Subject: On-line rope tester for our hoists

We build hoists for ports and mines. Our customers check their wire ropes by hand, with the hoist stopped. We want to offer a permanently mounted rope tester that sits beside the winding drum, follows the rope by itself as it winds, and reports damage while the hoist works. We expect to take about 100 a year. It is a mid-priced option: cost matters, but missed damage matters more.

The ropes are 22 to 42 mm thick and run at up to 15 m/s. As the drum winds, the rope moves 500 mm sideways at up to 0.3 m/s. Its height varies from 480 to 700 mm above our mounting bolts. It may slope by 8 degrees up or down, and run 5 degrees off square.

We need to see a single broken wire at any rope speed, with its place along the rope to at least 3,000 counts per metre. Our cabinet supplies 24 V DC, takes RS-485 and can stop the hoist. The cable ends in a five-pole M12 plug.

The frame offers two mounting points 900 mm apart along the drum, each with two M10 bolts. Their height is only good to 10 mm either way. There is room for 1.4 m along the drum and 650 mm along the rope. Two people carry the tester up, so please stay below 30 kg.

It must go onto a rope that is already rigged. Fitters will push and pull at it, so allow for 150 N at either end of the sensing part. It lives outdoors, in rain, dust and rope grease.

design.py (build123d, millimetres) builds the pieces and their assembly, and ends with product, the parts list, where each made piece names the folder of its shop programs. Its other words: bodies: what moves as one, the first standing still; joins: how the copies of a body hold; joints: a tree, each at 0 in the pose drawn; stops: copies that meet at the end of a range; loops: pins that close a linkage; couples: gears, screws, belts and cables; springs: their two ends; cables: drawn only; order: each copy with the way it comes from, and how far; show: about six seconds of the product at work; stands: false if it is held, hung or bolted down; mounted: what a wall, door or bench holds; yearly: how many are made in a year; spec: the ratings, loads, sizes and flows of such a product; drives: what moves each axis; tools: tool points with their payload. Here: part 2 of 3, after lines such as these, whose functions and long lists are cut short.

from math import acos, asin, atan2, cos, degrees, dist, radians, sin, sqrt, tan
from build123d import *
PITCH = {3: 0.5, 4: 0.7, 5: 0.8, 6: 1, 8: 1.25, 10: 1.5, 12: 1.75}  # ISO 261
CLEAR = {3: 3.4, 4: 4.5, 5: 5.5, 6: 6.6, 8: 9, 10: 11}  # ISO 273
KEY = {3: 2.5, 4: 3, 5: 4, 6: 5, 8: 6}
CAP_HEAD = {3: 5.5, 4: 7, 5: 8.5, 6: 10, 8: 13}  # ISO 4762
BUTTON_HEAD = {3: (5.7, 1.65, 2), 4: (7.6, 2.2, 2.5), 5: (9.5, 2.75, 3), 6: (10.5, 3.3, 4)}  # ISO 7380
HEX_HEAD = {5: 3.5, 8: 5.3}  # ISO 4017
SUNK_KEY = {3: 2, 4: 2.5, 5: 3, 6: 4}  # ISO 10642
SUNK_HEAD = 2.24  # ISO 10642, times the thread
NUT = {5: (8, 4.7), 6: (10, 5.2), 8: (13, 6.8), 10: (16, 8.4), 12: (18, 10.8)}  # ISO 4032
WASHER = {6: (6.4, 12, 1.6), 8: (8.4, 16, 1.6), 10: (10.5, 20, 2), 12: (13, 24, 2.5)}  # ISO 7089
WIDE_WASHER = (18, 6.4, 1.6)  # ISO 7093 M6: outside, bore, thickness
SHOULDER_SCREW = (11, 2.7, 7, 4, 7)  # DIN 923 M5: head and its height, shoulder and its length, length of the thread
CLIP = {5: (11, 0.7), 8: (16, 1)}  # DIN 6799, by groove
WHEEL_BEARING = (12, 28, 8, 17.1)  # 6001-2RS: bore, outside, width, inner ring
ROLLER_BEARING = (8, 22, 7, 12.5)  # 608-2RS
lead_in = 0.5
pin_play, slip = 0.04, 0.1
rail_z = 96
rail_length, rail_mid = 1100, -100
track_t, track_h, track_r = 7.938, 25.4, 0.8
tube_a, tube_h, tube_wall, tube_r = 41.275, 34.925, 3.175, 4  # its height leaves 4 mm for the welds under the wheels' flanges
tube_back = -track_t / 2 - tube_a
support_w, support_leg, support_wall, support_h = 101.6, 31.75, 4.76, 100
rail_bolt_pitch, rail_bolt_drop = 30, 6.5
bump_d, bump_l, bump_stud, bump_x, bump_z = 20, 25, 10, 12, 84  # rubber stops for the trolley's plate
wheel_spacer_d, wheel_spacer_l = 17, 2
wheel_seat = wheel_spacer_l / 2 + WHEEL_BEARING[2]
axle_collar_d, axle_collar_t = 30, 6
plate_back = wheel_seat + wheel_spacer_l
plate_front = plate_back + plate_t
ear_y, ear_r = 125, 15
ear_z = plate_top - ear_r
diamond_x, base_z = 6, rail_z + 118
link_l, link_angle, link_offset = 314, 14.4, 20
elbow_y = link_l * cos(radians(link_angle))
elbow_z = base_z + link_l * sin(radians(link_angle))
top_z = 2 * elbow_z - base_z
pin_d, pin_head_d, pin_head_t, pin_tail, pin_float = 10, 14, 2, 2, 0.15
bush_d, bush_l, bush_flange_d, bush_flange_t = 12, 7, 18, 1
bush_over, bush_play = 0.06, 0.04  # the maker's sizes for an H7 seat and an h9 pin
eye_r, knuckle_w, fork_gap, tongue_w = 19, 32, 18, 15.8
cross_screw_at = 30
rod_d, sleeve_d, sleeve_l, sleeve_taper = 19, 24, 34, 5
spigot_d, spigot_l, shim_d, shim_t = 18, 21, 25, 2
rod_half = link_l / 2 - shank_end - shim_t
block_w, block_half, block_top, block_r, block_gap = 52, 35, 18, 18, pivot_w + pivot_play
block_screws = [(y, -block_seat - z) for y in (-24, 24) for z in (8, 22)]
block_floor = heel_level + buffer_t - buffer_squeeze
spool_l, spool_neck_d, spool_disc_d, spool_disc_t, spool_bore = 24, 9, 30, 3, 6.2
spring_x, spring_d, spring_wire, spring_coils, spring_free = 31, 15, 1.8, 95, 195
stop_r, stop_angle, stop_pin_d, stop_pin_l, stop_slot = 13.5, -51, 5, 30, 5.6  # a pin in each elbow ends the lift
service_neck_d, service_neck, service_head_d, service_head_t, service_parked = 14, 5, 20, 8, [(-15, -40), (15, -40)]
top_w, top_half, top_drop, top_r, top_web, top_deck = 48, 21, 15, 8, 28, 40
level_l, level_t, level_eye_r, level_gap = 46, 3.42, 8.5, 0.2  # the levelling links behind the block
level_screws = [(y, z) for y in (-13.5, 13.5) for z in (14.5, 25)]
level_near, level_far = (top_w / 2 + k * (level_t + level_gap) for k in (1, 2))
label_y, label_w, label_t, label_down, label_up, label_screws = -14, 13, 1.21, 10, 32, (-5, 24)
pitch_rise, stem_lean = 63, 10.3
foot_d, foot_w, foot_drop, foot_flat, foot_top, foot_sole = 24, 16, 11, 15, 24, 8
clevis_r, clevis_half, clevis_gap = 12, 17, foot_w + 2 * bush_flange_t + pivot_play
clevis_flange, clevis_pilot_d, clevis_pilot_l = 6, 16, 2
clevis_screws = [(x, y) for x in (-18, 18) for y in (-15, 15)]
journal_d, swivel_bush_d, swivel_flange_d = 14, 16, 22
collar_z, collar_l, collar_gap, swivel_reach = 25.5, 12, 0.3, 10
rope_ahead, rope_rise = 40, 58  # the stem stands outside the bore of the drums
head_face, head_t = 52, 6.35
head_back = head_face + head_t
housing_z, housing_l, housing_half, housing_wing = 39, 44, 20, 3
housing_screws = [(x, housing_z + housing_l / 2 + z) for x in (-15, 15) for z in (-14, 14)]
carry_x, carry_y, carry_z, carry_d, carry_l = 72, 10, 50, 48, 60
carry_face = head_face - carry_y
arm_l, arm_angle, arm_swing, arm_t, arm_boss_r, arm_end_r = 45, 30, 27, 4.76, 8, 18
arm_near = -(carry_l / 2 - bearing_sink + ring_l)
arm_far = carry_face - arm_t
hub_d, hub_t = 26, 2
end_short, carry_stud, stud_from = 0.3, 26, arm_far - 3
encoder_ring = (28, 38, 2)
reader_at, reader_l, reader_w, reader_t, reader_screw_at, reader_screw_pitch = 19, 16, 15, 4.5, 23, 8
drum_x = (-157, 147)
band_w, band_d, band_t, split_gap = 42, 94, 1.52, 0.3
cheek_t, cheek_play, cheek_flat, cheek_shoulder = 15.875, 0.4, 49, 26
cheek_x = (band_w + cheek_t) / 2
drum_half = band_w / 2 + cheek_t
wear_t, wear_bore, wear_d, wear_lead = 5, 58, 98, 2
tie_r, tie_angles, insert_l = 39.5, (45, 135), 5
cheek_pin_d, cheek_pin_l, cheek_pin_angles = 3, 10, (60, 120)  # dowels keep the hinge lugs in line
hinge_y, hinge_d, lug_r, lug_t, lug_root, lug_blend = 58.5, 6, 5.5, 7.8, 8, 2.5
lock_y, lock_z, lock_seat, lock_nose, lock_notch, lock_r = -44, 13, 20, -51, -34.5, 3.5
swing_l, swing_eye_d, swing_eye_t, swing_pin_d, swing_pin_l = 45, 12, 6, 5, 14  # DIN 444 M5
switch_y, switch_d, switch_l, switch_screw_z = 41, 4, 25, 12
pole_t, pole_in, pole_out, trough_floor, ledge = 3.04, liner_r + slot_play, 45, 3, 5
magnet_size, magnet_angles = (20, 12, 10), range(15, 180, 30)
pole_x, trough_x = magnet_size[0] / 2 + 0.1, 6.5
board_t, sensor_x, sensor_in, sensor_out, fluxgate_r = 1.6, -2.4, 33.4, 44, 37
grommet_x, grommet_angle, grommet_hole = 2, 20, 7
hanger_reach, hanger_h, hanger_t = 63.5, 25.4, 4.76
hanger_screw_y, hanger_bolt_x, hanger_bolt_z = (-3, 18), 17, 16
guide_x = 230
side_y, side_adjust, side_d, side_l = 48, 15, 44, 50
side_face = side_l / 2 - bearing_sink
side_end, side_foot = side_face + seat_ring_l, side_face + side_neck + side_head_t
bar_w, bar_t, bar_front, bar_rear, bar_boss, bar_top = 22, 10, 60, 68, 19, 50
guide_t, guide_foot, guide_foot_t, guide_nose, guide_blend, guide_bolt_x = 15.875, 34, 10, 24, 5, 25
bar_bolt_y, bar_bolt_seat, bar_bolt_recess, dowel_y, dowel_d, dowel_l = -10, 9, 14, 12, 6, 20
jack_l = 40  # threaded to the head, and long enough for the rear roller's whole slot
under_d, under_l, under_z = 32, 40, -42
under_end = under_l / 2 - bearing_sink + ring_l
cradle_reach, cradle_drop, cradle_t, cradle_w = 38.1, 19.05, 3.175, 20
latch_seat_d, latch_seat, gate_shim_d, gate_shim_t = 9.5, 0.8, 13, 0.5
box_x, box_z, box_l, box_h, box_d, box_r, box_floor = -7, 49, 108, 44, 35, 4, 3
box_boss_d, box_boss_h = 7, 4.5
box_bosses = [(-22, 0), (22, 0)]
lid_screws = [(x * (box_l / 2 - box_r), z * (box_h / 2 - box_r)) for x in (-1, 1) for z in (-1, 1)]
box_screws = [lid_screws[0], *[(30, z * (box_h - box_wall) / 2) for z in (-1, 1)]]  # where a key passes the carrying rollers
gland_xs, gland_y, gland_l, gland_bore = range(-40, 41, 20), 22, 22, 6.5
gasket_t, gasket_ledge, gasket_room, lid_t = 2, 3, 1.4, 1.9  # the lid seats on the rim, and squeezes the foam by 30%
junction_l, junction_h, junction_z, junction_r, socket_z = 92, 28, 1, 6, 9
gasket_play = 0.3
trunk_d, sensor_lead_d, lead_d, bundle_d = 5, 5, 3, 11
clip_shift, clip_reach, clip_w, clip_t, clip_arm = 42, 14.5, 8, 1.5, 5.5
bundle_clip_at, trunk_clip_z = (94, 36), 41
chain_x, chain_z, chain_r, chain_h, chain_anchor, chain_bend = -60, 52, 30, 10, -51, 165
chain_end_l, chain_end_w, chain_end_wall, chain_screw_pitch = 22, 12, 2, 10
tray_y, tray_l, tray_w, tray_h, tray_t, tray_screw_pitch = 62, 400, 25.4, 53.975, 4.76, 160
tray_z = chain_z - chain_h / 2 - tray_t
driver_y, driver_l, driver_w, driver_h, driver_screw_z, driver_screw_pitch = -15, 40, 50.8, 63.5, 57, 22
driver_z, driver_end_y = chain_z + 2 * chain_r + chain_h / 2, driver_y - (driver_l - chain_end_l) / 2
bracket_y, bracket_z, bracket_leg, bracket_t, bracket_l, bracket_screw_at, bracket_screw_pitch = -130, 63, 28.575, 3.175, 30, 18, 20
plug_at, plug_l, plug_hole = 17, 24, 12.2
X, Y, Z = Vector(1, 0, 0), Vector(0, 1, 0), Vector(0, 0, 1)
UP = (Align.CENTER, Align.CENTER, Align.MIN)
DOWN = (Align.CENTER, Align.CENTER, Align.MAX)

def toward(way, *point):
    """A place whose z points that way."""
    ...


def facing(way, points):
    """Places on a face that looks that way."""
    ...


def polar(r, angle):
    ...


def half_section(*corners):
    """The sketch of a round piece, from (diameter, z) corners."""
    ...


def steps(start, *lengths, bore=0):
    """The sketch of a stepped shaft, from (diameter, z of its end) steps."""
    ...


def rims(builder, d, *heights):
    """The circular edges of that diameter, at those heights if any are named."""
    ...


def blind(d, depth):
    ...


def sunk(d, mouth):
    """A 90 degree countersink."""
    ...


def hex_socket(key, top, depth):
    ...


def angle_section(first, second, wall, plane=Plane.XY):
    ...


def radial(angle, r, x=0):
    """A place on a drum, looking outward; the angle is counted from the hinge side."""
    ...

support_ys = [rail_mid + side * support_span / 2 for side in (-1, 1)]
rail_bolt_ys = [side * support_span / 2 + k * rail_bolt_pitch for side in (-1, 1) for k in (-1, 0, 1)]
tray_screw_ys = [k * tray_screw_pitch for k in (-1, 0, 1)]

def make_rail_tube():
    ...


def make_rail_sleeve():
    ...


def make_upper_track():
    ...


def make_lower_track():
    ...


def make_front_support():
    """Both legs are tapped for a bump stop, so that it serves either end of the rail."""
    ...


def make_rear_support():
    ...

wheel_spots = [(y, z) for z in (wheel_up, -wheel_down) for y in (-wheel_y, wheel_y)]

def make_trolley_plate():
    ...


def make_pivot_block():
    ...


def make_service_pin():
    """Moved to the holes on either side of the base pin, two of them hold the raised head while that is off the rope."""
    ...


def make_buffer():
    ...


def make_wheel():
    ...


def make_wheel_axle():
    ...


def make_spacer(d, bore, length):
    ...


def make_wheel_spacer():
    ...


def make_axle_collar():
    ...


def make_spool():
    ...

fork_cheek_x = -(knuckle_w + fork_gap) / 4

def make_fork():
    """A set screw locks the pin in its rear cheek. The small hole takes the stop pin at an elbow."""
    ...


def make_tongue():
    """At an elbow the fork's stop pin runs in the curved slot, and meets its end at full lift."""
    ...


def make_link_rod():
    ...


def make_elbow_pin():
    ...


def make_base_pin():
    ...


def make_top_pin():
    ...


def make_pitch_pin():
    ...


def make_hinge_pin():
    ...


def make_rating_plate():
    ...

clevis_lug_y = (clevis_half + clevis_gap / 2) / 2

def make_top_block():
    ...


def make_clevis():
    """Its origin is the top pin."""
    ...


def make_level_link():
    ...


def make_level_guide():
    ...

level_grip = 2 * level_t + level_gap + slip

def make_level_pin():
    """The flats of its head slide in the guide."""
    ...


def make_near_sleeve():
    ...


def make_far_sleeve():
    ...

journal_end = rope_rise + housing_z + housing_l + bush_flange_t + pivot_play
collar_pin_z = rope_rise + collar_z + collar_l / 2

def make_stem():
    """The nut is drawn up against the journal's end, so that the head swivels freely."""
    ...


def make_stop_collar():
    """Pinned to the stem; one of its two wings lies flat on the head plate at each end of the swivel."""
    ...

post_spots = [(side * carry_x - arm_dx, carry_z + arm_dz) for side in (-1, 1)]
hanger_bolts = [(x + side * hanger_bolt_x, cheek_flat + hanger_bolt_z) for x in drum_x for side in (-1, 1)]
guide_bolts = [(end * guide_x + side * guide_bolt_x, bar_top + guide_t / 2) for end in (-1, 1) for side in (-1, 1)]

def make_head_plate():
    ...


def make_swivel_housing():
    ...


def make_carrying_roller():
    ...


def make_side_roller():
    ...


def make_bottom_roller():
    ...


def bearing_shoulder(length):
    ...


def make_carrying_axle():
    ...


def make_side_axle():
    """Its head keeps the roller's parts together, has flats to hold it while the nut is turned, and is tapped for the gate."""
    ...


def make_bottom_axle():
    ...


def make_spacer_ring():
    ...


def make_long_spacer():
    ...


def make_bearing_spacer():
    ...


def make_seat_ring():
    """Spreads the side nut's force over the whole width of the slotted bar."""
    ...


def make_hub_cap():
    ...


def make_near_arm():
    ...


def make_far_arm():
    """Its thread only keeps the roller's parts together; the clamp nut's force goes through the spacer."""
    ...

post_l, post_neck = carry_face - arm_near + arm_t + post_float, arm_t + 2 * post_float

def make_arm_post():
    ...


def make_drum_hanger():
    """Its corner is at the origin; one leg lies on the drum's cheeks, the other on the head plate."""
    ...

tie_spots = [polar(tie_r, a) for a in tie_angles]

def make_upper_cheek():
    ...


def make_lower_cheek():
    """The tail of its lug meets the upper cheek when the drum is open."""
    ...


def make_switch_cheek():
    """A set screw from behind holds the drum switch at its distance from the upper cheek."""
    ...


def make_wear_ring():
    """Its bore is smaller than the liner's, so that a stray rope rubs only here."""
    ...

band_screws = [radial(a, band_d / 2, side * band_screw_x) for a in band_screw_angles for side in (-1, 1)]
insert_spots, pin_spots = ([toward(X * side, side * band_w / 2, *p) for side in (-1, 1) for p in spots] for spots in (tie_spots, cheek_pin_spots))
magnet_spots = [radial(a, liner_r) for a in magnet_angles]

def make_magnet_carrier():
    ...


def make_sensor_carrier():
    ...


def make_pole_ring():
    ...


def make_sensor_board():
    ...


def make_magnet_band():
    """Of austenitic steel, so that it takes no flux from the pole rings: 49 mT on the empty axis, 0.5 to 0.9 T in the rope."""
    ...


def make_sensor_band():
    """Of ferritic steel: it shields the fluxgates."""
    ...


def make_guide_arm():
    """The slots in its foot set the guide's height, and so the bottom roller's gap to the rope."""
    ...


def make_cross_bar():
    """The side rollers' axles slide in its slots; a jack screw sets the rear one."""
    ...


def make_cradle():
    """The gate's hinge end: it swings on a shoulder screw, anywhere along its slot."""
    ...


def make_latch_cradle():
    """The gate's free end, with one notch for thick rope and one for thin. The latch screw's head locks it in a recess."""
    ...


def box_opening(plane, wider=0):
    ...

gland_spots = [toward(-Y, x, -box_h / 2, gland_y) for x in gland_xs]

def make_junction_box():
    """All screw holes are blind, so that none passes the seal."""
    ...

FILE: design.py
def make_box_lid():
    with BuildPart() as lid:
        with BuildSketch():
            RectangleRounded(box_l, box_h, box_r)
            with Locations(*lid_screws):
                Circle(CLEAR[3] / 2, mode=Mode.SUBTRACT)
        extrude(amount=lid_t)
    return lid.part


def make_box_gasket():
    with BuildPart() as gasket:
        extrude(box_opening(Plane.XY, gasket_ledge - gasket_play), amount=gasket_t)
        extrude(box_opening(Plane.XY), amount=gasket_t, mode=Mode.SUBTRACT)
    return gasket.part


def make_junction_board():
    with BuildPart() as board:
        with BuildSketch():
            with Locations((0, junction_z)):
                RectangleRounded(junction_l, junction_h, junction_r)
            with Locations(*box_bosses):
                Circle(3.2 / 2, mode=Mode.SUBTRACT)
        extrude(amount=board_t)
    return board.part


def make_plug_bracket():
    with BuildPart() as bracket:
        extrude(angle_section(bracket_leg, bracket_leg, bracket_t), amount=bracket_l / 2, both=True)
        with facing(Y, [(bracket_screw_at, 0, side * bracket_screw_pitch / 2) for side in (-1, 1)]):
            Hole(CLEAR[4] / 2)
        with facing(X, [(0, plug_at, 0)]):
            Hole(plug_hole / 2)  # M12 x 1 connector, IEC 61076-2-101
    return bracket.part


# Tray and driver are angles with their corner at the origin, drawn from behind the rail: x points rearward, and y against the rail's.
def chain_end_holes(x, y):
    with Locations(*[(x, y + side * chain_screw_pitch / 2) for side in (-1, 1)]):
        Hole(3 / 2)


def make_chain_tray():
    with BuildPart() as tray:
        extrude(angle_section(tray_w, tray_h, tray_t, Plane.XZ), amount=tray_l / 2, both=True)
        with facing(X, [(0, y, rail_z - rail_bolt_drop - tray_z) for y in tray_screw_ys]):
            Hole(CLEAR[5] / 2)
        with facing(X, [(0, tray_y - bracket_y - bracket_screw_at, bracket_z - tray_z + side * bracket_screw_pitch / 2) for side in (-1, 1)]):
            Hole(4 / 2)
        chain_end_holes(tube_back - chain_x, tray_y - chain_anchor)
    return tray.part


driver_x = diamond_x - block_w / 2


def make_chain_driver():
    with BuildPart() as driver:
        extrude(angle_section(driver_w, driver_h, tray_t, Plane.XZ), amount=driver_l / 2, both=True)
        with facing(X, [(0, side * driver_screw_pitch / 2, driver_screw_z) for side in (-1, 1)]):
            Hole(CLEAR[4] / 2)
        with facing(X, [(0, 0, trunk_clip_z)]):
            Hole(4 / 2)
        chain_end_holes(driver_x - chain_x, driver_y - driver_end_y)
    return driver.part


# ---- Bought parts
def make_cap_screw(size, length):
    head = CAP_HEAD[size]
    with BuildPart() as screw:
        revolve(steps(-length, (size, 0), (head, size)), Axis.Z)
        chamfer(rims(screw, size, -length) + rims(screw, head, size), size / 10)
        hex_socket(KEY[size], size, 0.55 * size)
    return screw.part


def make_button_screw(size, length):
    head, height, key = BUTTON_HEAD[size]
    with BuildPart() as screw:
        revolve(steps(-length, (size, 0), (head, height)), Axis.Z)
        fillet(rims(screw, head, height), 0.85 * height)
        hex_socket(key, height, 0.6 * height)
    return screw.part


def make_sunk_screw(size, length):
    head = SUNK_HEAD * size
    with BuildPart() as screw:
        revolve(half_section((0, -length), (size, -length), (size, (size - head) / 2), (head, 0), (0, 0)), Axis.Z)
        hex_socket(SUNK_KEY[size], 0, 0.35 * size)
    return screw.part


def make_set_screw(size, length):
    with BuildPart() as screw:
        Cylinder(size / 2, length, align=DOWN)
        chamfer(rims(screw, size, -length), size / 9)
        hex_socket(size / 2, 0, 0.55 * size)
    return screw.part


def make_shoulder_screw():
    head, height, shoulder, grip, length = SHOULDER_SCREW
    with BuildPart() as screw:
        revolve(steps(-grip - length, (5, -grip), (shoulder, 0), (head, height)), Axis.Z)
        fillet(rims(screw, head, height), 0.8)
        with Locations((0, 0, height)):
            Box(head, 1.2, height / 2, align=DOWN, mode=Mode.SUBTRACT)
    return screw.part


def make_bump_stop():
    with BuildPart() as stop:
        revolve(steps(-bump_stud, (6, 0), (bump_d, bump_l)), Axis.Z)
        fillet(rims(stop, bump_d, bump_l), 2)
    return stop.part


def make_tapping_screw():
    with BuildPart() as screw:
        revolve(half_section((0, -9.5), (0.6, -9.5), (2.9, -7.2), (2.9, 0), (5.5, 0), (5.5, 1.4), (3.6, 2.4), (0, 2.4)), Axis.Z)
        with Locations((0, 0, 2.4)):
            for turn in (0, 90):
                Box(2.8, 0.6, 1.3, rotation=(0, 0, turn), align=DOWN, mode=Mode.SUBTRACT)
    return screw.part


def make_hexagon(across, height):
    with BuildPart() as hexagon:
        with BuildSketch():
            RegularPolygon(across / 2, 6, major_radius=False)
        extrude(amount=height)
        edge = across / 16
        revolve(half_section((0, 0), (0.98 * across, 0), (1.2 * across, edge), (1.2 * across, height - edge), (0.98 * across, height), (0, height)), Axis.Z, mode=Mode.INTERSECT)
    return hexagon.part


def make_hex_bolt(size, length):
    with BuildPart() as bolt:
        add(make_hexagon(NUT[size][0], HEX_HEAD[size]))
        Cylinder(size / 2, length, align=DOWN)
    return bolt.part


def make_nut(size, height=None, collar=False):
    across, full = NUT[size]
    with BuildPart() as nut:
        add(make_hexagon(across, height or full))
        if collar:
            revolve(half_section((0, full), (0.94 * across, full), (0.8 * across, full + 0.3 * size), (0, full + 0.3 * size)), Axis.Z)
        Hole(size / 2)
    return nut.part


def make_flange_nut():
    with BuildPart() as nut:
        add(make_hexagon(8, 5))
        revolve(half_section((0, 0), (11.8, 0), (11.8, 1), (7, 2), (0, 2)), Axis.Z)
        Hole(5 / 2)
    return nut.part


def make_swing_bolt():
    with BuildPart() as bolt:
        Cylinder(5 / 2, swing_l, align=DOWN)
        with facing(X, [(0, 0, 0)]):
            Cylinder(swing_eye_d / 2, swing_eye_t)
            Hole((swing_pin_d + slip) / 2)
    return bolt.part


def make_washer(size):
    bore, d, thickness = WASHER[size]
    return make_spacer(d, bore, thickness)


def make_e_clip(groove):
    d, thickness = CLIP[groove]
    with BuildPart() as clip:
        with BuildSketch():
            Circle(d / 2)
            Circle(groove / 2, mode=Mode.SUBTRACT)
            Rectangle(d, 0.82 * groove, align=(Align.MIN, Align.CENTER), mode=Mode.SUBTRACT)
        extrude(amount=thickness)
    return clip.part


def make_dowel(d, length):
    with BuildPart() as dowel:
        Cylinder(d / 2, length, align=UP)
        chamfer(rims(dowel, d), lead_in)
    return dowel.part


def make_inner_ring(bore, outside, width, land):
    return make_spacer(land, bore, width)


def make_outer_ring(bore, outside, width, land):
    return make_spacer(outside, land + 0.6, width)


def make_bush(bore, d, flange_d):
    with BuildPart() as bush:
        revolve(steps(bush_flange_t - bush_l, (d + bush_over, 0), (flange_d, bush_flange_t), bore=bore + bush_play), Axis.Z)
    return bush.part


def make_insert():
    with BuildPart() as insert:
        Cylinder(4 / 2, insert_l, align=DOWN)
        Hole(3 / 2)
    return insert.part


def make_magnet():
    with BuildPart() as magnet:
        Box(*magnet_size, align=UP)
    return magnet.part


def make_gland():
    with BuildPart() as gland:
        revolve(half_section((0, -8), (12, -8), (12, 5.5), (16.7, 5.5), (16.7, 16), (12, gland_l), (0, gland_l)), Axis.Z)
        add(make_hexagon(15, 3.5))
        Hole(gland_bore / 2)
    return gland.part


def make_grommet():
    with BuildPart() as grommet:
        revolve(steps(-band_t - 1.1, (grommet_hole + 1.4, -band_t - 0.2), (grommet_hole, 0), (grommet_hole + 3, 2), bore=sensor_lead_d), Axis.Z)
    return grommet.part


def make_read_head():
    with BuildPart() as head:
        Box(reader_l, reader_w, reader_t, align=UP)
        with Locations(*[(reader_at - reader_screw_at, side * reader_screw_pitch / 2) for side in (-1, 1)]):
            Hole(CLEAR[3] / 2)
    return head.part


def make_switch():
    with BuildPart() as switch:
        Cylinder(switch_d / 2, switch_l, align=UP)
    return switch.part


def make_cable_clip():
    """Springs onto a link rod from behind."""
    with BuildPart() as clip:
        with BuildSketch():
            Circle(rod_d / 2 + 1.5)
            with Locations((-clip_reach, 0)):
                Circle(trunk_d / 2 + 1.8)
                Circle(trunk_d / 2 + 0.2, mode=Mode.SUBTRACT)
            Circle(rod_d / 2, mode=Mode.SUBTRACT)
            with Locations((0.18 * rod_d, 0)):
                Rectangle(rod_d, 2 * rod_d, align=(Align.MIN, Align.CENTER), mode=Mode.SUBTRACT)
        extrude(amount=clip_w / 2, both=True)
    return clip.part


def p_clip_eye(d):
    return clip_arm + d / 2, clip_t + d / 2


def make_p_clip(d):
    """Its screw is at the origin, and the cable runs along y."""
    x, z = p_clip_eye(d)
    with BuildPart() as clip:
        with BuildSketch(Plane.XZ):
            with Locations((x, 0)):
                Rectangle(x + clip_w / 2, clip_t, align=(Align.MAX, Align.MIN))
            with Locations((x, z)):
                Circle(z)
                Circle(d / 2 + 0.2, mode=Mode.SUBTRACT)
        extrude(amount=clip_w / 2, both=True)
        Hole(CLEAR[4] / 2)
    return clip.part


def make_chain_end():
    with BuildPart() as end:
        Box(chain_end_w, chain_end_l, chain_h, align=UP)
        with Locations((0, 0, chain_end_wall)):
            Box(chain_end_w - 2 * chain_end_wall, chain_end_l, chain_h, align=UP, mode=Mode.SUBTRACT)
        with Locations(*[(0, side * chain_screw_pitch / 2, chain_end_wall) for side in (-1, 1)]):
            Hole(CLEAR[3] / 2)
            sunk(CLEAR[3], SUNK_HEAD * 3)
    return end.part


def make_connector():
    with BuildPart() as connector:
        revolve(steps(-20, (12, 0), (15, plug_l - 5), (11, plug_l)), Axis.Z)
        add(make_hexagon(17, 4))
        with facing(-Z, [(0, 0, -20)]):
            blind(9.6, 9)
    return connector.part


# ---- Places
RAIL = Pos(0, rail_mid, rail_z)
BLOCK = Pos(diamond_x, 0, base_z)
TOP = Pos(diamond_x, 0, top_z)
STEM = TOP * Pos(0, 0, pitch_rise) * Rot(0, -stem_lean, 0)
HEAD = STEM * Pos(0, -rope_ahead, rope_rise)
SWIVEL = STEM * Pos(0, 0, rope_rise + housing_z)
BOX = HEAD * Plane(origin=(box_x, head_back, box_z), x_dir=-X, z_dir=Y).location
TRAY = Pos(tube_back, tray_y, tray_z) * Rot(0, 0, 180)
DRIVER = Pos(driver_x, driver_y, driver_z) * Rot(0, 0, 180)
CHAIN_ENDS = [Pos(chain_x, chain_anchor, tray_z + tray_t), Pos(chain_x, driver_end_y, driver_z) * Rot(180, 0, 0)]
BRACKET = Pos(tube_back - tray_t, bracket_y, bracket_z) * Rot(0, 0, 90)
BUMPS = [toward(Y * side, track_t / 2 + bump_x, y + side * support_w / 2, bump_z) for side, y in zip((1, -1), support_ys)]
ELBOWS = [Pos(diamond_x, side * elbow_y, elbow_z) for side in (1, -1)]
# Four like links follow one another round the diamond: lower right, upper right, upper left, lower left.
FORKS = [BLOCK * Rot(link_angle, 0, 0), ELBOWS[0] * Rot(180 - link_angle, 0, 0), TOP * Rot(180 + link_angle, 0, 0), ELBOWS[1] * Rot(-link_angle, 0, 0)]
TONGUES = [fork * Pos(0, link_l, 0) for fork in FORKS]
RODS = [fork * Pos(0, link_l / 2, -link_offset) * Rot(-90, 0, 0) for fork in FORKS]
CROSS = [rod * Pos(0, 0, side * (link_l / 2 - cross_screw_at)) for rod in RODS for side in (-1, 1)]
ARM_SPOOLS = [CROSS[k] * toward(X, knuckle_w / 2, 0, 0) for k in (1, 6)]
SLEEVES = [CROSS[k] * toward(-X, -knuckle_w / 2, 0, 0) for k in (4, 3)]
level_z = SLEEVES[0].position.Z + sqrt(level_l**2 - SLEEVES[0].position.Y ** 2)
SLIDER = Plane(origin=(diamond_x - level_near, 0, level_z), x_dir=Y, z_dir=-X).location
LEVELS = [Plane(origin=(diamond_x - level, p.Y, p.Z), x_dir=(0, -p.Y, level_z - p.Z), z_dir=-X).location
          for level, p in zip((level_near, level_far), (sleeve.position for sleeve in SLEEVES))]
EAR_SPOOLS = [toward(X, plate_front, side * ear_y, rail_z + ear_z) for side in (1, -1)]
WHEELS = [toward(X, 0, y, rail_z + z) for y, z in wheel_spots]
ARMS = [HEAD * Pos(side * carry_x, carry_y, carry_z) * Rot(0, arm_angle, 0) for side in (-1, 1)]
POSTS = [HEAD * toward(-Y, x, head_face, z) for x, z in post_spots]
GUIDES = [HEAD * Pos(side * guide_x, 0, 0) for side in (-1, 1)]
CARRIERS = [arm * Rot(-90, 0, 0) for arm in ARMS]
SIDES = [guide * Pos(0, side * side_y, 0) for guide in GUIDES for side in (-1, 1)]
# A gate is a bottom roller between its two cradles. Each swings outward, on the side axle at its own +y.
GATES = [GUIDES[0] * Rot(0, 0, 180), GUIDES[1]]
PIVOTS, LATCHES = ([gate * toward(-Z, 0, side * side_y, -side_foot) for gate in GATES] for side in (1, -1))
UNDERS = [gate * toward(Y, 0, 0, under_z) for gate in GATES]
ROLLERS = [*[(p, carry_l) for p in CARRIERS], *[(p, side_l) for p in SIDES], *[(p, under_l) for p in UNDERS]]
DRUMS = [HEAD * Pos(x, 0, 0) for x in drum_x]
# Upper and lower half of the magnetiser, then of the sensor.
HALVES = [drum * Rot(0, turn, 0) for drum in DRUMS for turn in (0, 180)]
ACROSS = Plane.YZ.location
WEARS = [half * Rot(0, 0, turn) * Pos(drum_half, 0, 0) * ACROSS for half in HALVES for turn in (0, 180)]
LOCKS = [drum * Pos(side * cheek_x, lock_y, lock_z) for drum in DRUMS for side in (-1, 1)]
LOCK_NUTS = [lock * toward(-Z, 0, 0, -lock_z - lock_seat) for lock in LOCKS]
READER = ARMS[1] * Pos(-reader_at, arm_far, 0) * Rot(90, 0, 0)
CLIPS = [RODS[k] * Pos(0, 0, z) for k, z in ((0, 0), (0, clip_shift), (1, -clip_shift), (1, 0))]
TRUNK_CLIP = DRIVER * Plane(origin=(tray_t, 0, trunk_clip_z), x_dir=-Z, z_dir=X).location
BUNDLE_CLIP = HEAD * Plane(origin=(bundle_clip_at[0], head_back, bundle_clip_at[1]), x_dir=-Z, z_dir=Y).location
PLUG = BRACKET * toward(X, bracket_t, plug_at, 0)


def at(place, *point):
    return list((place * Pos(*point or (0, 0, 0))).position)


def way(place, *direction):
    return list(Vector(at(place, *direction)) - place.position)


def both_ends(place, half):
    """Two places on a z axis, each looking outward."""
    return [place * toward(Z * side, 0, 0, side * half) for side in (-1, 1)]


# Each spring's hooks go round the necks of two spools.
necks = [[Vector(spring_x, spool.position.Y, spool.position.Z) for spool in pair] for pair in zip(EAR_SPOOLS, ARM_SPOOLS)]
spring_span = (necks[0][1] - necks[0][0]).length
spring_l = round(spring_span + spool_neck_d + spring_wire, 1)
SPRINGS = [Plane(origin=(a + b) / 2, x_dir=X.cross(b - a), z_dir=b - a).location * Pos(0, 0, -spring_l / 2) for a, b in necks]


def make_spring():
    with BuildPart() as spring:
        add(make_spacer(spring_d, spring_d - 2 * spring_wire, spring_l))
        with facing(Y, [(0, 0, (spring_l + side * spring_span) / 2) for side in (-1, 1)]):
            Hole((spool_neck_d + slip) / 2)
    return spring.part


if __name__ == "__main__":
    front_support, rear_support = make_front_support(), make_rear_support()
    wheel, wheel_axle, wheel_spacer, spool, spring = make_wheel(), make_wheel_axle(), make_wheel_spacer(), make_spool(), make_spring()
    fork, tongue, rod, elbow_pin, rail_sleeve = make_fork(), make_tongue(), make_link_rod(), make_elbow_pin(), make_rail_sleeve()
    bush, swivel_bush = make_bush(pin_d, bush_d, bush_flange_d), make_bush(journal_d, swivel_bush_d, swivel_flange_d)
    carrying_roller, side_roller, bottom_roller = make_carrying_roller(), make_side_roller(), make_bottom_roller()
    carrying_axle, side_axle, bottom_axle = make_carrying_axle(), make_side_axle(), make_bottom_axle()
    ring, long_spacer, hub_cap, post = make_spacer_ring(), make_long_spacer(), make_hub_cap(), make_arm_post()
    hanger, upper_cheek, lower_cheek, wear_ring, hinge_pin = make_drum_hanger(), make_upper_cheek(), make_lower_cheek(), make_wear_ring(), make_hinge_pin()
    magnet_carrier, sensor_carrier, magnet_band, sensor_band = make_magnet_carrier(), make_sensor_carrier(), make_magnet_band(), make_sensor_band()
    pole_ring, sensor_board, cheek_pin = make_pole_ring(), make_sensor_board(), make_dowel(cheek_pin_d, cheek_pin_l)
    guide_arm, cross_bar, cradle, latch_cradle = make_guide_arm(), make_cross_bar(), make_cradle(), make_latch_cradle()
    seat_ring, bearing_spacer, axle_collar, level_link = make_seat_ring(), make_bearing_spacer(), make_axle_collar(), make_level_link()
    service_pin = make_service_pin()
    bump_stop, chain_end, stop_pin, shoulder_screw = make_bump_stop(), make_chain_end(), make_dowel(stop_pin_d, stop_pin_l), make_shoulder_screw()
    wide_washer, gate_shim = make_spacer(*WIDE_WASHER), make_spacer(gate_shim_d, SHOULDER_SCREW[2] + slip, gate_shim_t)
    wheel_rings = make_inner_ring(*WHEEL_BEARING), make_outer_ring(*WHEEL_BEARING)
    roller_rings = make_inner_ring(*ROLLER_BEARING), make_outer_ring(*ROLLER_BEARING)
    cap = {size: make_cap_screw(*size) for size in ((4, 8), (4, 12), (4, 14), (5, 10), (5, 12), (5, 14), (6, 20), (6, 35), (6, 40), (6, 50), (8, 45))}
    button = {size: make_button_screw(*size) for size in ((3, 6), (3, 8), (4, 6), (5, 10), (6, 12))}
    flush = {size: make_sunk_screw(*size) for size in ((3, 6), (3, 12), (3, 25), (4, 10), (5, 16), (6, 16), (6, 25))}
    nut, washer = {size: make_nut(size) for size in (5, 12)}, {size: make_washer(size) for size in WASHER}
    lock_nut = {size: make_nut(size, collar=True) for size in (6, 8, 10)}
    rail_bolt, e_clip, shim = make_hex_bolt(8, 70), {g: make_e_clip(g) for g in CLIP}, make_spacer(shim_d, spigot_d, shim_t)
    insert, magnet, tapping, gland, grommet, cable_clip = make_insert(), make_magnet(), make_tapping_screw(), make_gland(), make_grommet(), make_cable_clip()
    dowel, swing_pin, swing_bolt, flange_nut = make_dowel(dowel_d, dowel_l), make_dowel(swing_pin_d, swing_pin_l), make_swing_bolt(), make_flange_nut()
    near_arm, far_arm, fork_screw, jack_screw = make_near_arm(), make_far_arm(), make_set_screw(4, 10), make_hex_bolt(5, jack_l)
    rail_backs = [RAIL * toward(-X, tube_back - support_wall, y, -rail_bolt_drop) for y in rail_bolt_ys]
    wheel_seats = [end for w in WHEELS for end in both_ends(w, wheel_spacer_l / 2)]
    roller_seats = [end for place, length in ROLLERS for end in both_ends(place, bearing_shoulder(length))]
    ring_seats = [end * Pos(0, 0, ROLLER_BEARING[2]) for end in roller_seats]
    plate_backs = [HEAD * toward(Y, x, head_back, z) for x, z in hanger_bolts + guide_bolts]
    pin_turn = Rot(0, -90, 0)

    assembly = Compound(children=[
        RAIL * Pos(tube_back + tube_a / 2, 0, 0) * make_rail_tube(),  # Rail tube-1
        RAIL * Pos(0, 0, track_h / 2) * make_upper_track(),  # Upper track-1
        RAIL * Pos(0, 0, -track_h / 2) * make_lower_track(),  # Lower track-1
        *[RAIL * toward(X, tube_back, y, -rail_bolt_drop) * rail_sleeve for y in rail_bolt_ys],  # Rail sleeve
        *[Pos(track_t / 2, y, 0) * Rot(0, 0, -90) * front_support for y in support_ys],  # Front support
        *[Pos(tube_back, y, 0) * Rot(0, 0, 90) * rear_support for y in support_ys],  # Rear support
        *[RAIL * toward(X, track_t / 2 + support_wall, y, -rail_bolt_drop) * rail_bolt for y in rail_bolt_ys],  # Rail bolt
        *[p * washer[8] for p in rail_backs],  # Rail washer
        *[p * Pos(0, 0, WASHER[8][2]) * lock_nut[8] for p in rail_backs],  # Rail nut
        *[p * bump_stop for p in BUMPS],  # Bump stop
        Pos(plate_back, 0, rail_z) * make_trolley_plate(),  # Trolley plate-1
        BLOCK * make_pivot_block(),  # Pivot block-1
        *[toward(-X, plate_back, y, base_z + z) * cap[5, 14] for y, z in block_screws],  # Block screw
        BLOCK * Pos(0, 0, -block_floor) * make_buffer(),  # Buffer-1
        *[BLOCK * toward(-X, block_w / 2, *p) * service_pin for p in service_parked],  # Service pin
        *[w * wheel for w in WHEELS],  # Wheel
        *[p * wheel_rings[0] for p in wheel_seats],  # Wheel bearing inner
        *[p * wheel_rings[1] for p in wheel_seats],  # Wheel bearing outer
        *[w * Pos(0, 0, z) * wheel_spacer for z in (-wheel_spacer_l / 2, wheel_seat) for w in WHEELS],  # Wheel spacer
        *[w * Pos(0, 0, -wheel_seat) * wheel_axle for w in WHEELS],  # Wheel axle
        *[w * Pos(0, 0, plate_front) * axle_collar for w in WHEELS],  # Axle collar
        *[w * Pos(0, 0, plate_front + axle_collar_t) * washer[12] for w in WHEELS],  # Axle washer
        *[w * Pos(0, 0, plate_front + axle_collar_t + WASHER[12][2] + k * NUT[12][1]) * Rot(0, 0, 30 * k) * nut[12] for k in (0, 1) for w in WHEELS],  # Axle nut
        *[p * spool for p in EAR_SPOOLS + ARM_SPOOLS],  # Spool
        *[p * Pos(0, 0, spool_l) * cap[6, 35] for p in EAR_SPOOLS],  # Ear screw
        *[p * Pos(0, 0, spool_l) * cap[6, 50] for p in ARM_SPOOLS],  # Spool screw
        *[p * spring for p in SPRINGS],  # Spring
        *[p * fork for p in FORKS],  # Fork
        *[p * tongue for p in TONGUES],  # Tongue
        *[p * rod for p in RODS],  # Link rod
        *[end * shim for p in RODS for end in both_ends(p, rod_half)],  # Link shim
        *[CROSS[k] * toward(-X, -knuckle_w / 2, 0, 0) * flush[6, 25] for k in (0, 2, 5, 7)],  # Cross screw
        *[p * toward(X, -stop_pin_l / 2, *polar(stop_r, stop_angle)) * stop_pin for p in FORKS[1::2]],  # Stop pin
        *[end * bush for p in TONGUES for end in both_ends(p * toward(X), tongue_w / 2)],  # Tongue bush
        *[p * toward(-X * side, side * block_gap / 2, 0, 0) * bush for p in (BLOCK, TOP) for side in (-1, 1)],  # Block bush
        *[p * Pos(knuckle_w / 2, 0, 0) * pin_turn * elbow_pin for p in ELBOWS],  # Elbow pin
        BLOCK * Pos(block_w / 2 + pin_float, 0, 0) * pin_turn * make_base_pin(),  # Base pin-1
        TOP * Pos(top_w / 2 + pin_float, 0, 0) * pin_turn * make_top_pin(),  # Top pin-1
        TOP * toward(Y, 0, -clevis_half, pitch_rise) * make_pitch_pin(),  # Pitch pin-1
        *[p * Pos(-w / 2 - pin_float, 0, 0) * pin_turn * e_clip[8] for p, w in ((BLOCK, block_w), (ELBOWS[0], knuckle_w), (TOP, top_w), (ELBOWS[1], knuckle_w))],  # Pin clip
        TOP * Pos(0, clevis_half + slip, pitch_rise) * Rot(-90, 0, 180) * e_clip[8],  # Pin clip-5
        *[p * Pos(fork_cheek_x, 0, (pin_d - pin_play) / 2 + 10) * fork_screw for p in FORKS],  # Fork set screw
        TOP * toward(-X, -(pin_d - pin_play) / 2 - 6, clevis_lug_y, pitch_rise) * make_set_screw(4, 6),  # Pitch set screw-1
        TOP * make_top_block(),  # Top block-1
        TOP * make_clevis(),  # Clevis-1

        *[TOP * Pos(*p, top_deck + clevis_flange) * cap[4, 14] for p in clevis_screws],  # Clevis screw
        TOP * Pos(top_w / 2, label_y, 0) * make_rating_plate(),  # Rating plate-1
        *[TOP * toward(X, top_w / 2 + label_t, label_y, z) * button[3, 6] for z in label_screws],  # Rating plate screw
        TOP * Pos(-top_w / 2, 0, 0) * make_level_guide(),  # Level guide-1
        *[TOP * toward(-X, -top_w / 2 - level_t, *p) * flush[4, 10] for p in level_screws],  # Level guide screw
        SLIDER * make_level_pin(),  # Level pin-1
        SLIDER * Pos(0, 0, level_grip) * Rot(0, 0, 90) * e_clip[8],  # Level clip-1
        *[p * level_link for p in LEVELS],  # Level link
        SLEEVES[0] * make_near_sleeve(),  # Near sleeve-1
        SLEEVES[1] * make_far_sleeve(),  # Far sleeve-1
        *[p * Pos(0, 0, level_t + level_gap / 2) * washer[6] for p in LEVELS],  # Level washer
        *[p * Pos(0, 0, level_t + level_gap / 2 + WASHER[6][2]) * cap[6, 40] for p in LEVELS],  # Level screw
        STEM * make_stem(),  # Stem-1
        *[end * bush for end in both_ends(STEM * toward(Y), foot_w / 2)],  # Foot bush
        STEM * Pos(0, 0, rope_rise + collar_z) * make_stop_collar(),  # Stop collar-1
        STEM * toward(Y, 0, -dowel_l / 2, collar_pin_z) * dowel,  # Collar pin-1
        STEM * Pos(0, 0, journal_end) * washer[10],  # Stem washer-1
        STEM * Pos(0, 0, journal_end + WASHER[10][2]) * lock_nut[10],  # Stem nut-1
        SWIVEL * make_swivel_housing(),  # Swivel housing-1
        *[end * swivel_bush for end in both_ends(SWIVEL * Pos(0, 0, housing_l / 2), housing_l / 2)],  # Swivel bush
        HEAD * Pos(0, head_face, 0) * make_head_plate(),  # Head plate-1
        *[HEAD * toward(Y, x, head_back, z) * flush[5, 16] for x, z in housing_screws],  # Housing screw
        *[p * post for p in POSTS],  # Arm post
        *[p * toward(-Z, 0, 0, -head_t) * flush[6, 16] for p in POSTS],  # Post screw
        *[p * Pos(0, 0, post_l) * washer[6] for p in POSTS],  # Post washer
        *[p * Pos(0, 0, post_l + WASHER[6][2]) * button[6, 12] for p in POSTS],  # Post end screw
        *[p * Pos(0, arm_near - arm_t, 0) * near_arm for p in ARMS],  # Near arm
        *[p * Pos(0, arm_far, 0) * far_arm for p in ARMS],  # Far arm
        *[p * carrying_roller for p in CARRIERS],  # Carrying roller
        *[p * carrying_axle for p in CARRIERS],  # Carrying axle
        *[p * long_spacer for p in ring_seats[1:4:2]],  # Long spacer
        *[p * toward(-Z, 0, 0, arm_near - arm_t) * hub_cap for p in CARRIERS],  # Hub cap
        *[p * toward(-Z, 0, 0, arm_near - arm_t - hub_t) * button[5, 10] for p in CARRIERS],  # Hub screw
        *[p * Pos(0, 0, carry_face + head_t) * washer[8] for p in CARRIERS],  # Clamp washer
        *[p * Pos(0, 0, carry_face + head_t + WASHER[8][2]) * lock_nut[8] for p in CARRIERS],  # Clamp nut
        CARRIERS[1] * Pos(0, 0, carry_l / 2) * make_spacer(encoder_ring[1], encoder_ring[0], encoder_ring[2]),  # Encoder ring-1
        READER * make_read_head(),  # Read head-1
        *[READER * Pos(reader_at - reader_screw_at, side * reader_screw_pitch / 2, reader_t) * button[3, 8] for side in (-1, 1)],  # Read head screw
        *[p * roller_rings[0] for p in roller_seats],  # Roller bearing inner
        *[p * roller_rings[1] for p in roller_seats],  # Roller bearing outer
        *[p * ring for p in ring_seats[0:4:2] + ring_seats[12:]],  # Spacer ring
        *[p * Pos(0, 0, bar_top) * guide_arm for p in GUIDES],  # Guide arm
        *[HEAD * toward(-Y, x, head_face - guide_foot_t, z) * wide_washer for x, z in guide_bolts],  # Guide washer
        *[HEAD * toward(-Y, x, head_face - guide_foot_t - WIDE_WASHER[2], z) * cap[6, 35] for x, z in guide_bolts],  # Guide bolt
        *[p * Pos(0, 0, side_end) * cross_bar for p in GUIDES],  # Cross bar
        *[p * Pos(0, dowel_y, bar_top - dowel_l / 2) * dowel for p in GUIDES],  # Bar dowel
        *[p * toward(-Z, 0, bar_bolt_y, side_end + bar_bolt_seat) * cap[8, 45] for p in GUIDES],  # Bar bolt
        *[p * Pos(0, bar_bolt_y, bar_top + guide_t) * washer[8] for p in GUIDES],  # Bar washer
        *[p * Pos(0, bar_bolt_y, bar_top + guide_t + WASHER[8][2]) * lock_nut[8] for p in GUIDES],  # Bar nut
        *[p * toward(Y, 0, side_y + ROLLER_BEARING[0] / 2 + jack_l, side_end + bar_t / 2) * jack_screw for p in GUIDES],  # Jack screw
        *[p * toward(Y, 0, bar_rear, side_end + bar_t / 2) * nut[5] for p in GUIDES],  # Jack nut
        *[p * side_roller for p in SIDES],  # Side roller
        *[p * side_axle for p in SIDES],  # Side axle
        *[p * Pos(0, 0, -bearing_shoulder(side_l)) * bearing_spacer for p in SIDES],  # Bearing spacer
        *[p * Pos(0, 0, side_face) * seat_ring for p in SIDES],  # Seat ring
        *[p * Pos(0, 0, side_end + bar_t) * washer[8] for p in SIDES],  # Side washer
        *[p * Pos(0, 0, side_end + bar_t + WASHER[8][2]) * lock_nut[8] for p in SIDES],  # Side nut
        *[p * Pos(0, under_end, -side_foot) * Rot(0, 180, 0) * cradle for p in GATES],  # Cradle
        *[p * Pos(0, -under_end, -side_foot) * Rot(180, 0, 0) * latch_cradle for p in GATES],  # Latch cradle
        *[p * Pos(0, 0, SHOULDER_SCREW[3] - gate_shim_t) * gate_shim for p in PIVOTS],  # Cradle washer
        *[p * Pos(0, 0, SHOULDER_SCREW[3]) * shoulder_screw for p in PIVOTS],  # Cradle screw
        *[p * Pos(0, 0, cradle_t - latch_seat) * cap[5, 10] for p in LATCHES],  # Latch screw
        *[p * bottom_roller for p in UNDERS],  # Bottom roller
        *[p * bottom_axle for p in UNDERS],  # Bottom axle
        *[end * button[5, 10] for p in UNDERS for end in both_ends(p, under_end + cradle_t)],  # Bottom axle screw
        *[p * Pos(0, head_face, cheek_flat) * Rot(0, 0, 180) * hanger for p in DRUMS],  # Drum hanger
        *[HEAD * toward(-Y, x, head_face - hanger_t, z) * cap[6, 20] for x, z in hanger_bolts],  # Hanger bolt
        *[p * washer[6] for p in plate_backs],  # Plate washer
        *[p * Pos(0, 0, WASHER[6][2]) * lock_nut[6] for p in plate_backs],  # Plate nut
        *[p * Pos(side * cheek_x, y, cheek_flat + hanger_t) * cap[5, 12] for p in DRUMS for side in (-1, 1) for y in hanger_screw_y],  # Hanger screw
        *[p * Pos(side * cheek_x, 0, 0) * upper_cheek for p in HALVES[::2] for side in (-1, 1)],  # Upper cheek
        *[HALVES[k] * Pos(side * cheek_x, 0, 0) * lower_cheek for k, side in ((1, -1), (1, 1), (3, -1))],  # Lower cheek
        HALVES[3] * Pos(cheek_x, 0, 0) * make_switch_cheek(),  # Switch cheek-1
        HALVES[3] * Pos(cheek_x, switch_y, split_gap) * make_switch(),  # Drum switch-1
        HALVES[3] * toward(Y, cheek_x, switch_y + switch_d / 2 + 4, switch_screw_z) * make_set_screw(3, 4),  # Switch screw-1
        *[p * magnet_carrier for p in HALVES[:2]],  # Magnet carrier
        *[p * sensor_carrier for p in HALVES[2:]],  # Sensor carrier
        *[p * q * insert for p in HALVES for q in insert_spots],  # Insert
        *[p * q * Pos(0, 0, -cheek_pin_l / 2) * cheek_pin for p in HALVES for q in pin_spots],  # Cheek pin
        *[p * q * magnet for p in HALVES[:2] for q in magnet_spots],  # Magnet
        *[p * Pos(x, 0, 0) * pole_ring for p in HALVES[:2] for x in (-pole_x - pole_t, pole_x)],  # Pole ring
        *[p * Pos(sensor_x, 0, 0) * ACROSS * sensor_board for p in HALVES[2:]],  # Sensor board
        *[p * magnet_band for p in HALVES[:2]],  # Magnet band
        *[p * sensor_band for p in HALVES[2:]],  # Sensor band
        *[p * radial(grommet_angle, band_d / 2, grommet_x) * grommet for p in HALVES[2:]],  # Grommet
        *[p * q * tapping for p in HALVES for q in band_screws],  # Band screw
        *[p * wear_ring for k, p in enumerate(WEARS) if k % 4 < 3],  # Black wear ring
        *[p * wear_ring for p in WEARS[3::4]],  # White wear ring
        *[p * Pos(*q, wear_t) * flush[3, 25] for p in WEARS for q in tie_spots],  # Cheek screw
        *[p * toward(X, -drum_half, hinge_y, 0) * hinge_pin for p in DRUMS],  # Hinge pin
        *[p * Pos(drum_half + slip, hinge_y, 0) * Rot(0, 90, 0) * Rot(0, 0, -90) * e_clip[5] for p in DRUMS],  # Hinge clip
        *[p * swing_bolt for p in LOCKS],  # Swing bolt
        *[p * toward(X, -swing_pin_l / 2, 0, 0) * swing_pin for p in LOCKS],  # Swing pin
        *[p * flange_nut for p in LOCK_NUTS],  # Closing nut
        BOX * make_junction_box(),  # Junction box-1
        *[BOX * toward(-Z, *p, -head_t) * flush[3, 12] for p in box_screws],  # Box screw
        BOX * Pos(0, 0, box_floor + box_boss_h) * make_junction_board(),  # Junction board-1
        *[BOX * Pos(*p, box_floor + box_boss_h + board_t) * button[3, 6] for p in box_bosses],  # Board screw
        *[BOX * p * gland for p in gland_spots],  # Gland
        BOX * Pos(0, 0, box_d - gasket_room) * make_box_gasket(),  # Box gasket-1
        BOX * Pos(0, 0, box_d) * make_box_lid(),  # Box lid-1
        *[BOX * Pos(*p, box_d + lid_t) * button[3, 8] for p in lid_screws],  # Lid screw
        *[p * cable_clip for p in CLIPS],  # Cable clip
        TRUNK_CLIP * make_p_clip(trunk_d),  # Trunk clip-1
        BUNDLE_CLIP * make_p_clip(bundle_d),  # Bundle clip-1
        *[p * Pos(0, 0, clip_t) * button[4, 6] for p in (TRUNK_CLIP, BUNDLE_CLIP)],  # Clip screw
        TRAY * make_chain_tray(),  # Chain tray-1
        *[TRAY * toward(X, tray_t, y, rail_z - rail_bolt_drop - tray_z) * button[5, 10] for y in tray_screw_ys],  # Tray screw
        DRIVER * make_chain_driver(),  # Chain driver-1
        *[DRIVER * toward(X, tray_t, side * driver_screw_pitch / 2, driver_screw_z) * cap[4, 12] for side in (-1, 1)],  # Driver screw
        *[p * chain_end for p in CHAIN_ENDS],  # Chain end
        *[p * Pos(0, side * chain_screw_pitch / 2, chain_end_wall) * flush[3, 6] for p in CHAIN_ENDS for side in (-1, 1)],  # Chain screw
        BRACKET * make_plug_bracket(),  # Plug bracket-1
        *[BRACKET * toward(Y, bracket_screw_at, bracket_t, side * bracket_screw_pitch / 2) * cap[4, 8] for side in (-1, 1)],  # Bracket screw
        PLUG * make_connector(),  # Connector-1
        PLUG * toward(-Z, 0, 0, -bracket_t) * make_nut(12, 6),  # Connector nut-1
    ])

# ---- The product
def copies(name, first, last=None):
    return [f"{name}-{k}" for k in range(first, (last or first) + 1)]


def group_of(name, k, size):
    """The k-th run of so many copies, counted from 0."""
    return copies(name, k * size + 1, k * size + size)


def all_of(count, *names):
    return [copy for name in names for copy in copies(name, 1, count)]


def put(names, place, *direction, travel=60, **words):
    return {"put": [names] if isinstance(names, str) else names, "from": way(place, *direction), "travel": travel, **words}


def from_side(place, direction, *parts, travel=70):
    return [put(part, place, *direction, travel=travel) for part in parts]


def made(name, material, finish, **words):
    return {name: {"folder": name.lower().replace(" ", "_"), "material": material, "finish": finish, **words}}


def bought(what, *names, finish="#3c3c38 steel", **words):
    return {name: {"bought": what, "finish": finish, **words} for name in names}


def thread(d, pitch, start, end, male=True, along=Z):
    return [{"male": male, "d": d, "pitch": pitch, "from": list(along * start), "to": list(along * end)}]


def hinge(name, on, place, axis=(0, 0, 1), **words):
    return {"name": name, "type": "hinge", "on": on, "moves": words.pop("moves", name), "at": at(place), "axis": way(place, *axis), **words}


WORLD = Location()
STEEL, STAINLESS, ALLOY, ACETAL, BRONZE = "mild steel S235", "stainless steel 303", "aluminium 6061-T6", "acetal (POM)", "phosphor bronze"
TOUGH, FREE_CUTTING = "alloy steel 42CrMo4", "free-cutting steel 11SMnPb30"  # the 42CrMo4 bar is bought quenched and tempered
FLAKE = "#2e2e2e zinc"  # black zinc flake
RAIL_GREY, BLUE_GREY, DARK_GREY, BLACK, PALE = "#5a5a54 paint", "#74778c paint", "#5f6068 paint", "#262626 paint", "#cfcfca paint"
NYLON = {"finish": "black plastic", "material": "PA6"}

pieces = {
    **made("Rail tube", STEEL, RAIL_GREY), **made("Upper track", STEEL, RAIL_GREY), **made("Lower track", STEEL, RAIL_GREY),
    **made("Front support", STEEL, RAIL_GREY), **made("Rear support", STEEL, RAIL_GREY), **made("Rail sleeve", FREE_CUTTING, FLAKE),
    **made("Trolley plate", STEEL, BLUE_GREY), **made("Pivot block", STEEL, BLUE_GREY), **made("Buffer", "rubber NBR", "black rubber"),
    **made("Wheel", ACETAL, "#74778c plastic"), **made("Wheel axle", "steel C45", FLAKE), **made("Wheel spacer", STAINLESS, "stainless steel"),
    **made("Axle collar", FREE_CUTTING, BLUE_GREY), **made("Service pin", TOUGH, FLAKE),
    **made("Spool", FREE_CUTTING, FLAKE), **made("Spring", "spring steel", "#55564c paint"),
    **made("Fork", ALLOY, PALE), **made("Tongue", ALLOY, PALE), **made("Link rod", ALLOY, "#7f8299 paint"),
    **made("Elbow pin", TOUGH, FLAKE), **made("Base pin", TOUGH, FLAKE), **made("Top pin", TOUGH, FLAKE), **made("Pitch pin", TOUGH, FLAKE),
    **made("Top block", ALLOY, BLUE_GREY), **made("Rating plate", "aluminium 5052-H32", "#5b93c7 paint"), **made("Stem", TOUGH, BLUE_GREY),
    **made("Clevis", ALLOY, BLUE_GREY), **made("Level link", BRONZE, BLUE_GREY), **made("Level guide", BRONZE, BLUE_GREY),
    **made("Level pin", STAINLESS, "stainless steel"), **made("Near sleeve", STAINLESS, "stainless steel"), **made("Far sleeve", STAINLESS, "stainless steel"),
    **made("Stop collar", "steel C45", BLUE_GREY), **made("Swivel housing", ALLOY, BLUE_GREY), **made("Head plate", ALLOY, "#6f6f76 paint"),
    **made("Arm post", ALLOY, DARK_GREY), **made("Near arm", ALLOY, "#45464a paint"),
    **made("Far arm", ALLOY, "#45464a paint", threads=thread(8, PITCH[8], 0, arm_t, male=False, along=Y)),
    **made("Carrying roller", "brass C360", "brass"), **made("Carrying axle", STAINLESS, "stainless steel", threads=thread(8, PITCH[8], stud_from, stud_from + carry_stud)),
    **made("Long spacer", STAINLESS, "stainless steel"), **made("Spacer ring", STAINLESS, "stainless steel"),
    **made("Hub cap", ALLOY, BLUE_GREY), **made("Guide arm", ALLOY, DARK_GREY), **made("Cross bar", ALLOY, DARK_GREY),
    **made("Side roller", ACETAL, "#71748a plastic"), **made("Side axle", STAINLESS, "stainless steel"), **made("Cradle", ALLOY, PALE),
    **made("Latch cradle", ALLOY, PALE), **made("Bearing spacer", STAINLESS, "stainless steel"), **made("Seat ring", STAINLESS, "stainless steel"),
    **made("Bottom roller", ACETAL, "white plastic"), **made("Bottom axle", STAINLESS, "stainless steel"),
    **made("Drum hanger", ALLOY, "#858b9c paint"), **made("Upper cheek", ALLOY, BLACK), **made("Lower cheek", ALLOY, BLACK), **made("Switch cheek", ALLOY, BLACK),
    **made("Magnet carrier", "PA12", "white plastic"), **made("Sensor carrier", "PA12", "white plastic"),
    **made("Pole ring", STEEL, "nickel"),
    **made("Magnet band", "stainless steel 304", "#85827c steel"), **made("Sensor band", "stainless steel 430", "#85827c steel"),
    **made("Black wear ring", ACETAL, "black plastic", folder="wear_ring"), **made("White wear ring", ACETAL, "white plastic", folder="wear_ring"),
    **made("Hinge pin", STAINLESS, "stainless steel"), **made("Sensor board", "FR4", "green"), **made("Junction board", "FR4", "green"),
    **made("Junction box", ALLOY, DARK_GREY), **made("Box lid", "aluminium 5052-H32", DARK_GREY), **made("Box gasket", "foam", "black foam"),  # closed-cell EPDM
    **made("Plug bracket", ALLOY, BLUE_GREY), **made("Chain tray", ALLOY, RAIL_GREY), **made("Chain driver", ALLOY, BLUE_GREY),
    **bought("ISO4017 M8x70", "Rail bolt"), **bought("ISO4762 M4x8", "Bracket screw"), **bought("ISO4762 M4x12", "Driver screw"), **bought("ISO4762 M4x14", "Clevis screw"),
    **bought("ISO4762 M5x12", "Hanger screw"), **bought("ISO4762 M5x14", "Block screw"), **bought("ISO4017 M5x40", "Jack screw"), **bought("ISO4762 M6x20", "Hanger bolt"),
    **bought("ISO4762 M6x35", "Guide bolt", "Ear screw"), **bought("ISO4762 M6x40", "Level screw"), **bought("ISO4762 M6x50", "Spool screw"), **bought("ISO4762 M8x45", "Bar bolt"),
    **bought("ISO7380 M3x6", "Board screw", "Rating plate screw"), **bought("ISO7380 M3x8", "Read head screw", "Lid screw"), **bought("ISO7380 M4x6", "Clip screw"),
    **bought("ISO7380 M5x10", "Hub screw", "Bottom axle screw", "Tray screw"), **bought("ISO4762 M5x10", "Latch screw"), **bought("ISO7380 M6x12", "Post end screw"),
    **bought("ISO10642 M3x6", "Chain screw"), **bought("ISO10642 M3x12", "Box screw"), **bought("ISO10642 M3x25", "Cheek screw"), **bought("ISO10642 M4x10", "Level guide screw"),
    **bought("ISO10642 M5x16", "Housing screw"), **bought("ISO10642 M6x16", "Post screw"), **bought("ISO10642 M6x25", "Cross screw"),
    **bought("ISO4026 M3x4", "Switch screw"), **bought("ISO4026 M4x10", "Fork set screw"), **bought("ISO4026 M4x6", "Pitch set screw"), **bought("TAPPING 2.9x9.5", "Band screw"),
    **bought("slotted shoulder screw DIN 923 M5 x 4", "Cradle screw", material="stainless steel 304", threads=thread(5, PITCH[5], -SHOULDER_SCREW[3], -sum(SHOULDER_SCREW[3:]))),
    **bought("rubber bump stop 20 x 25, stud M6 x 10", "Bump stop", finish="black rubber", material="rubber NR", grams=15, threads=thread(6, PITCH[6], 0, -bump_stud)),
    **bought("eye bolt DIN 444 M5 x 45", "Swing bolt", material="stainless steel 304", threads=thread(5, PITCH[5], 16 - swing_l, -swing_l)),
    **bought("serrated flange nut DIN 6923 M5", "Closing nut", material="stainless steel 304", threads=thread(5, PITCH[5], 0, 5, male=False)),
    **bought("ISO4032 M5", "Jack nut"), **bought("ISO4032 M12", "Axle nut"), **bought("ISO4035 M12x1", "Connector nut", finish="nickel"),
    **bought("ISO7040 M6", "Plate nut"), **bought("ISO7040 M8", "Rail nut", "Clamp nut", "Side nut", "Bar nut"), **bought("ISO7040 M10", "Stem nut"),
    **bought("ISO7089 M6", "Post washer", "Plate washer", "Level washer"), **bought("ISO7089 M10", "Stem washer"),
    **bought("ISO7089 M8", "Rail washer", "Clamp washer", "Bar washer", "Side washer"), **bought("ISO7089 M12", "Axle washer"),
    **bought("large washer ISO 7093 M6", "Guide washer", material="stainless steel 304"), **bought("shim ring DIN 988 7 x 13 x 0.5", "Cradle washer", material="spring steel"),
    **bought("DIN6799 8", "Pin clip", "Level clip"), **bought("DIN6799 5", "Hinge clip"),
    **bought("ISO2338 3x10", "Cheek pin"), **bought("ISO2338 5x14", "Swing pin"), **bought("ISO2338 5x30", "Stop pin"), **bought("ISO2338 6x20", "Bar dowel", "Collar pin"),
    **bought("shim ring DIN 988 18 x 25 x 2", "Link shim", material="spring steel"), **bought("INSERT M3x5", "Insert", finish="brass"),
    **bought("BEARING 6001", "Wheel bearing inner", "Wheel bearing outer", finish="steel"), **bought("BEARING 608", "Roller bearing inner", "Roller bearing outer", finish="steel"),
    **bought("flanged polymer plain bearing 10 x 12 x 7", "Block bush", "Tongue bush", "Foot bush", finish="#b9b9b2 plastic", material="PA6", grams=0.6),
    **bought("flanged polymer plain bearing 14 x 16 x 7", "Swivel bush", finish="#b9b9b2 plastic", material="PA6", grams=0.8),
    **bought("block magnet NdFeB N42 20 x 12 x 10, magnetised along its length", "Magnet", finish="nickel", grams=18),
    **bought("magnetic pole ring 38 x 28 x 2, 64 poles", "Encoder ring", finish="black plastic", grams=5),
    **bought("encoder read head 5 V 30 mA, A/B, 512 pulses a turn, IP67", "Read head", finish="black plastic", grams=4),
    **bought("inductive proximity sensor 4 x 25, range 1.5 mm, 24 V 10 mA, PNP, IP67", "Drum switch", finish="stainless steel", grams=1.6),
    **bought("GLAND M12", "Gland", finish="black plastic"), **bought("grommet 5 x 7 NBR", "Grommet", finish="black rubber", material="rubber NBR"),
    **bought("cable clip for 19 mm tube and 5 mm cable", "Cable clip", finish="#74778c plastic", material="PA6", flexible=True),
    **bought("P-clip 5 mm", "Trunk clip", **NYLON), **bought("P-clip 11 mm", "Bundle clip", **NYLON),
    **bought("end bracket with strain relief, for an energy chain of 7 x 7 inside", "Chain end", **NYLON),
    **bought("M12 panel connector, 5 poles, 30 V 2 A, IP67", "Connector", finish="nickel", grams=25, threads=thread(12, 1, 0, -20)),
}

FORK_PINS = ["Base pin-1", "Elbow pin-1", "Top pin-1", "Elbow pin-2"]
INNERS, OUTERS = ([group_of(f"Roller bearing {ring}", k, 2) for k in range(8)] for ring in ("inner", "outer"))
ROLLER_NAMES = copies("Carrying roller", 1, 2) + copies("Side roller", 1, 4) + copies("Bottom roller", 1, 2)
ROLLER_AXLES = copies("Carrying axle", 1, 2) + copies("Side axle", 1, 4) + copies("Bottom axle", 1, 2)
ROLLER_SPACERS = [*[[f"Spacer ring-{k}", f"Long spacer-{k}"] for k in (1, 2)], *[[f"Bearing spacer-{k}", f"Seat ring-{k}"] for k in (1, 2, 3, 4)],
                  copies("Spacer ring", 3, 4), copies("Spacer ring", 5, 6)]
HALF_CARRIERS = copies("Magnet carrier", 1, 2) + copies("Sensor carrier", 1, 2)
HALF_BANDS = copies("Magnet band", 1, 2) + copies("Sensor band", 1, 2)
HALF_CHEEKS = [copies("Upper cheek", 1, 2), copies("Lower cheek", 1, 2), copies("Upper cheek", 3, 4), ["Lower cheek-3", "Switch cheek-1"]]
HALF_WEARS = [copies("Black wear ring", 1, 2), ["Black wear ring-3", "White wear ring-1"], copies("Black wear ring", 4, 5), ["Black wear ring-6", "White wear ring-2"]]
# All twelve magnets are glued in with their north poles toward the sensor drum, those of the lower half too.
HALF_WORKS = [*[group_of("Pole ring", k, 2) + group_of("Magnet", k, 6) for k in (0, 1)], ["Sensor board-1"], ["Sensor board-2"]]
LINKS = ["lower right link", "upper right link", "upper left link", "lower left link"]
LIDS = ["magnetiser lid", "sensor lid"]


def link_copies(k):
    return [*[f"{name}-{k + 1}" for name in ("Fork", "Tongue", "Link rod", "Cross screw", "Fork set screw", "Pin clip")], FORK_PINS[k],
            *group_of("Link shim", k, 2), *group_of("Tongue bush", k, 2)]


def half_copies(k):
    return [HALF_CARRIERS[k], HALF_BANDS[k], *HALF_CHEEKS[k], *HALF_WEARS[k], *HALF_WORKS[k], *group_of("Cheek pin", k, 4),
            *group_of("Insert", k, 4), *group_of("Band screw", k, 4), *group_of("Cheek screw", k, 4), *[f"Grommet-{k - 1}"] * (k > 1)]


def carrier_copies(k):
    return [ROLLER_AXLES[k], *INNERS[k], *ROLLER_SPACERS[k], *[f"{name}-{k + 1}" for name in ("Near arm", "Far arm", "Hub cap", "Hub screw", "Clamp washer", "Clamp nut")]]


def gate_copies(k):
    return [ROLLER_AXLES[k + 6], *INNERS[k + 6], *ROLLER_SPACERS[k + 6], f"Cradle-{k + 1}", f"Latch cradle-{k + 1}", *group_of("Bottom axle screw", k, 2)]
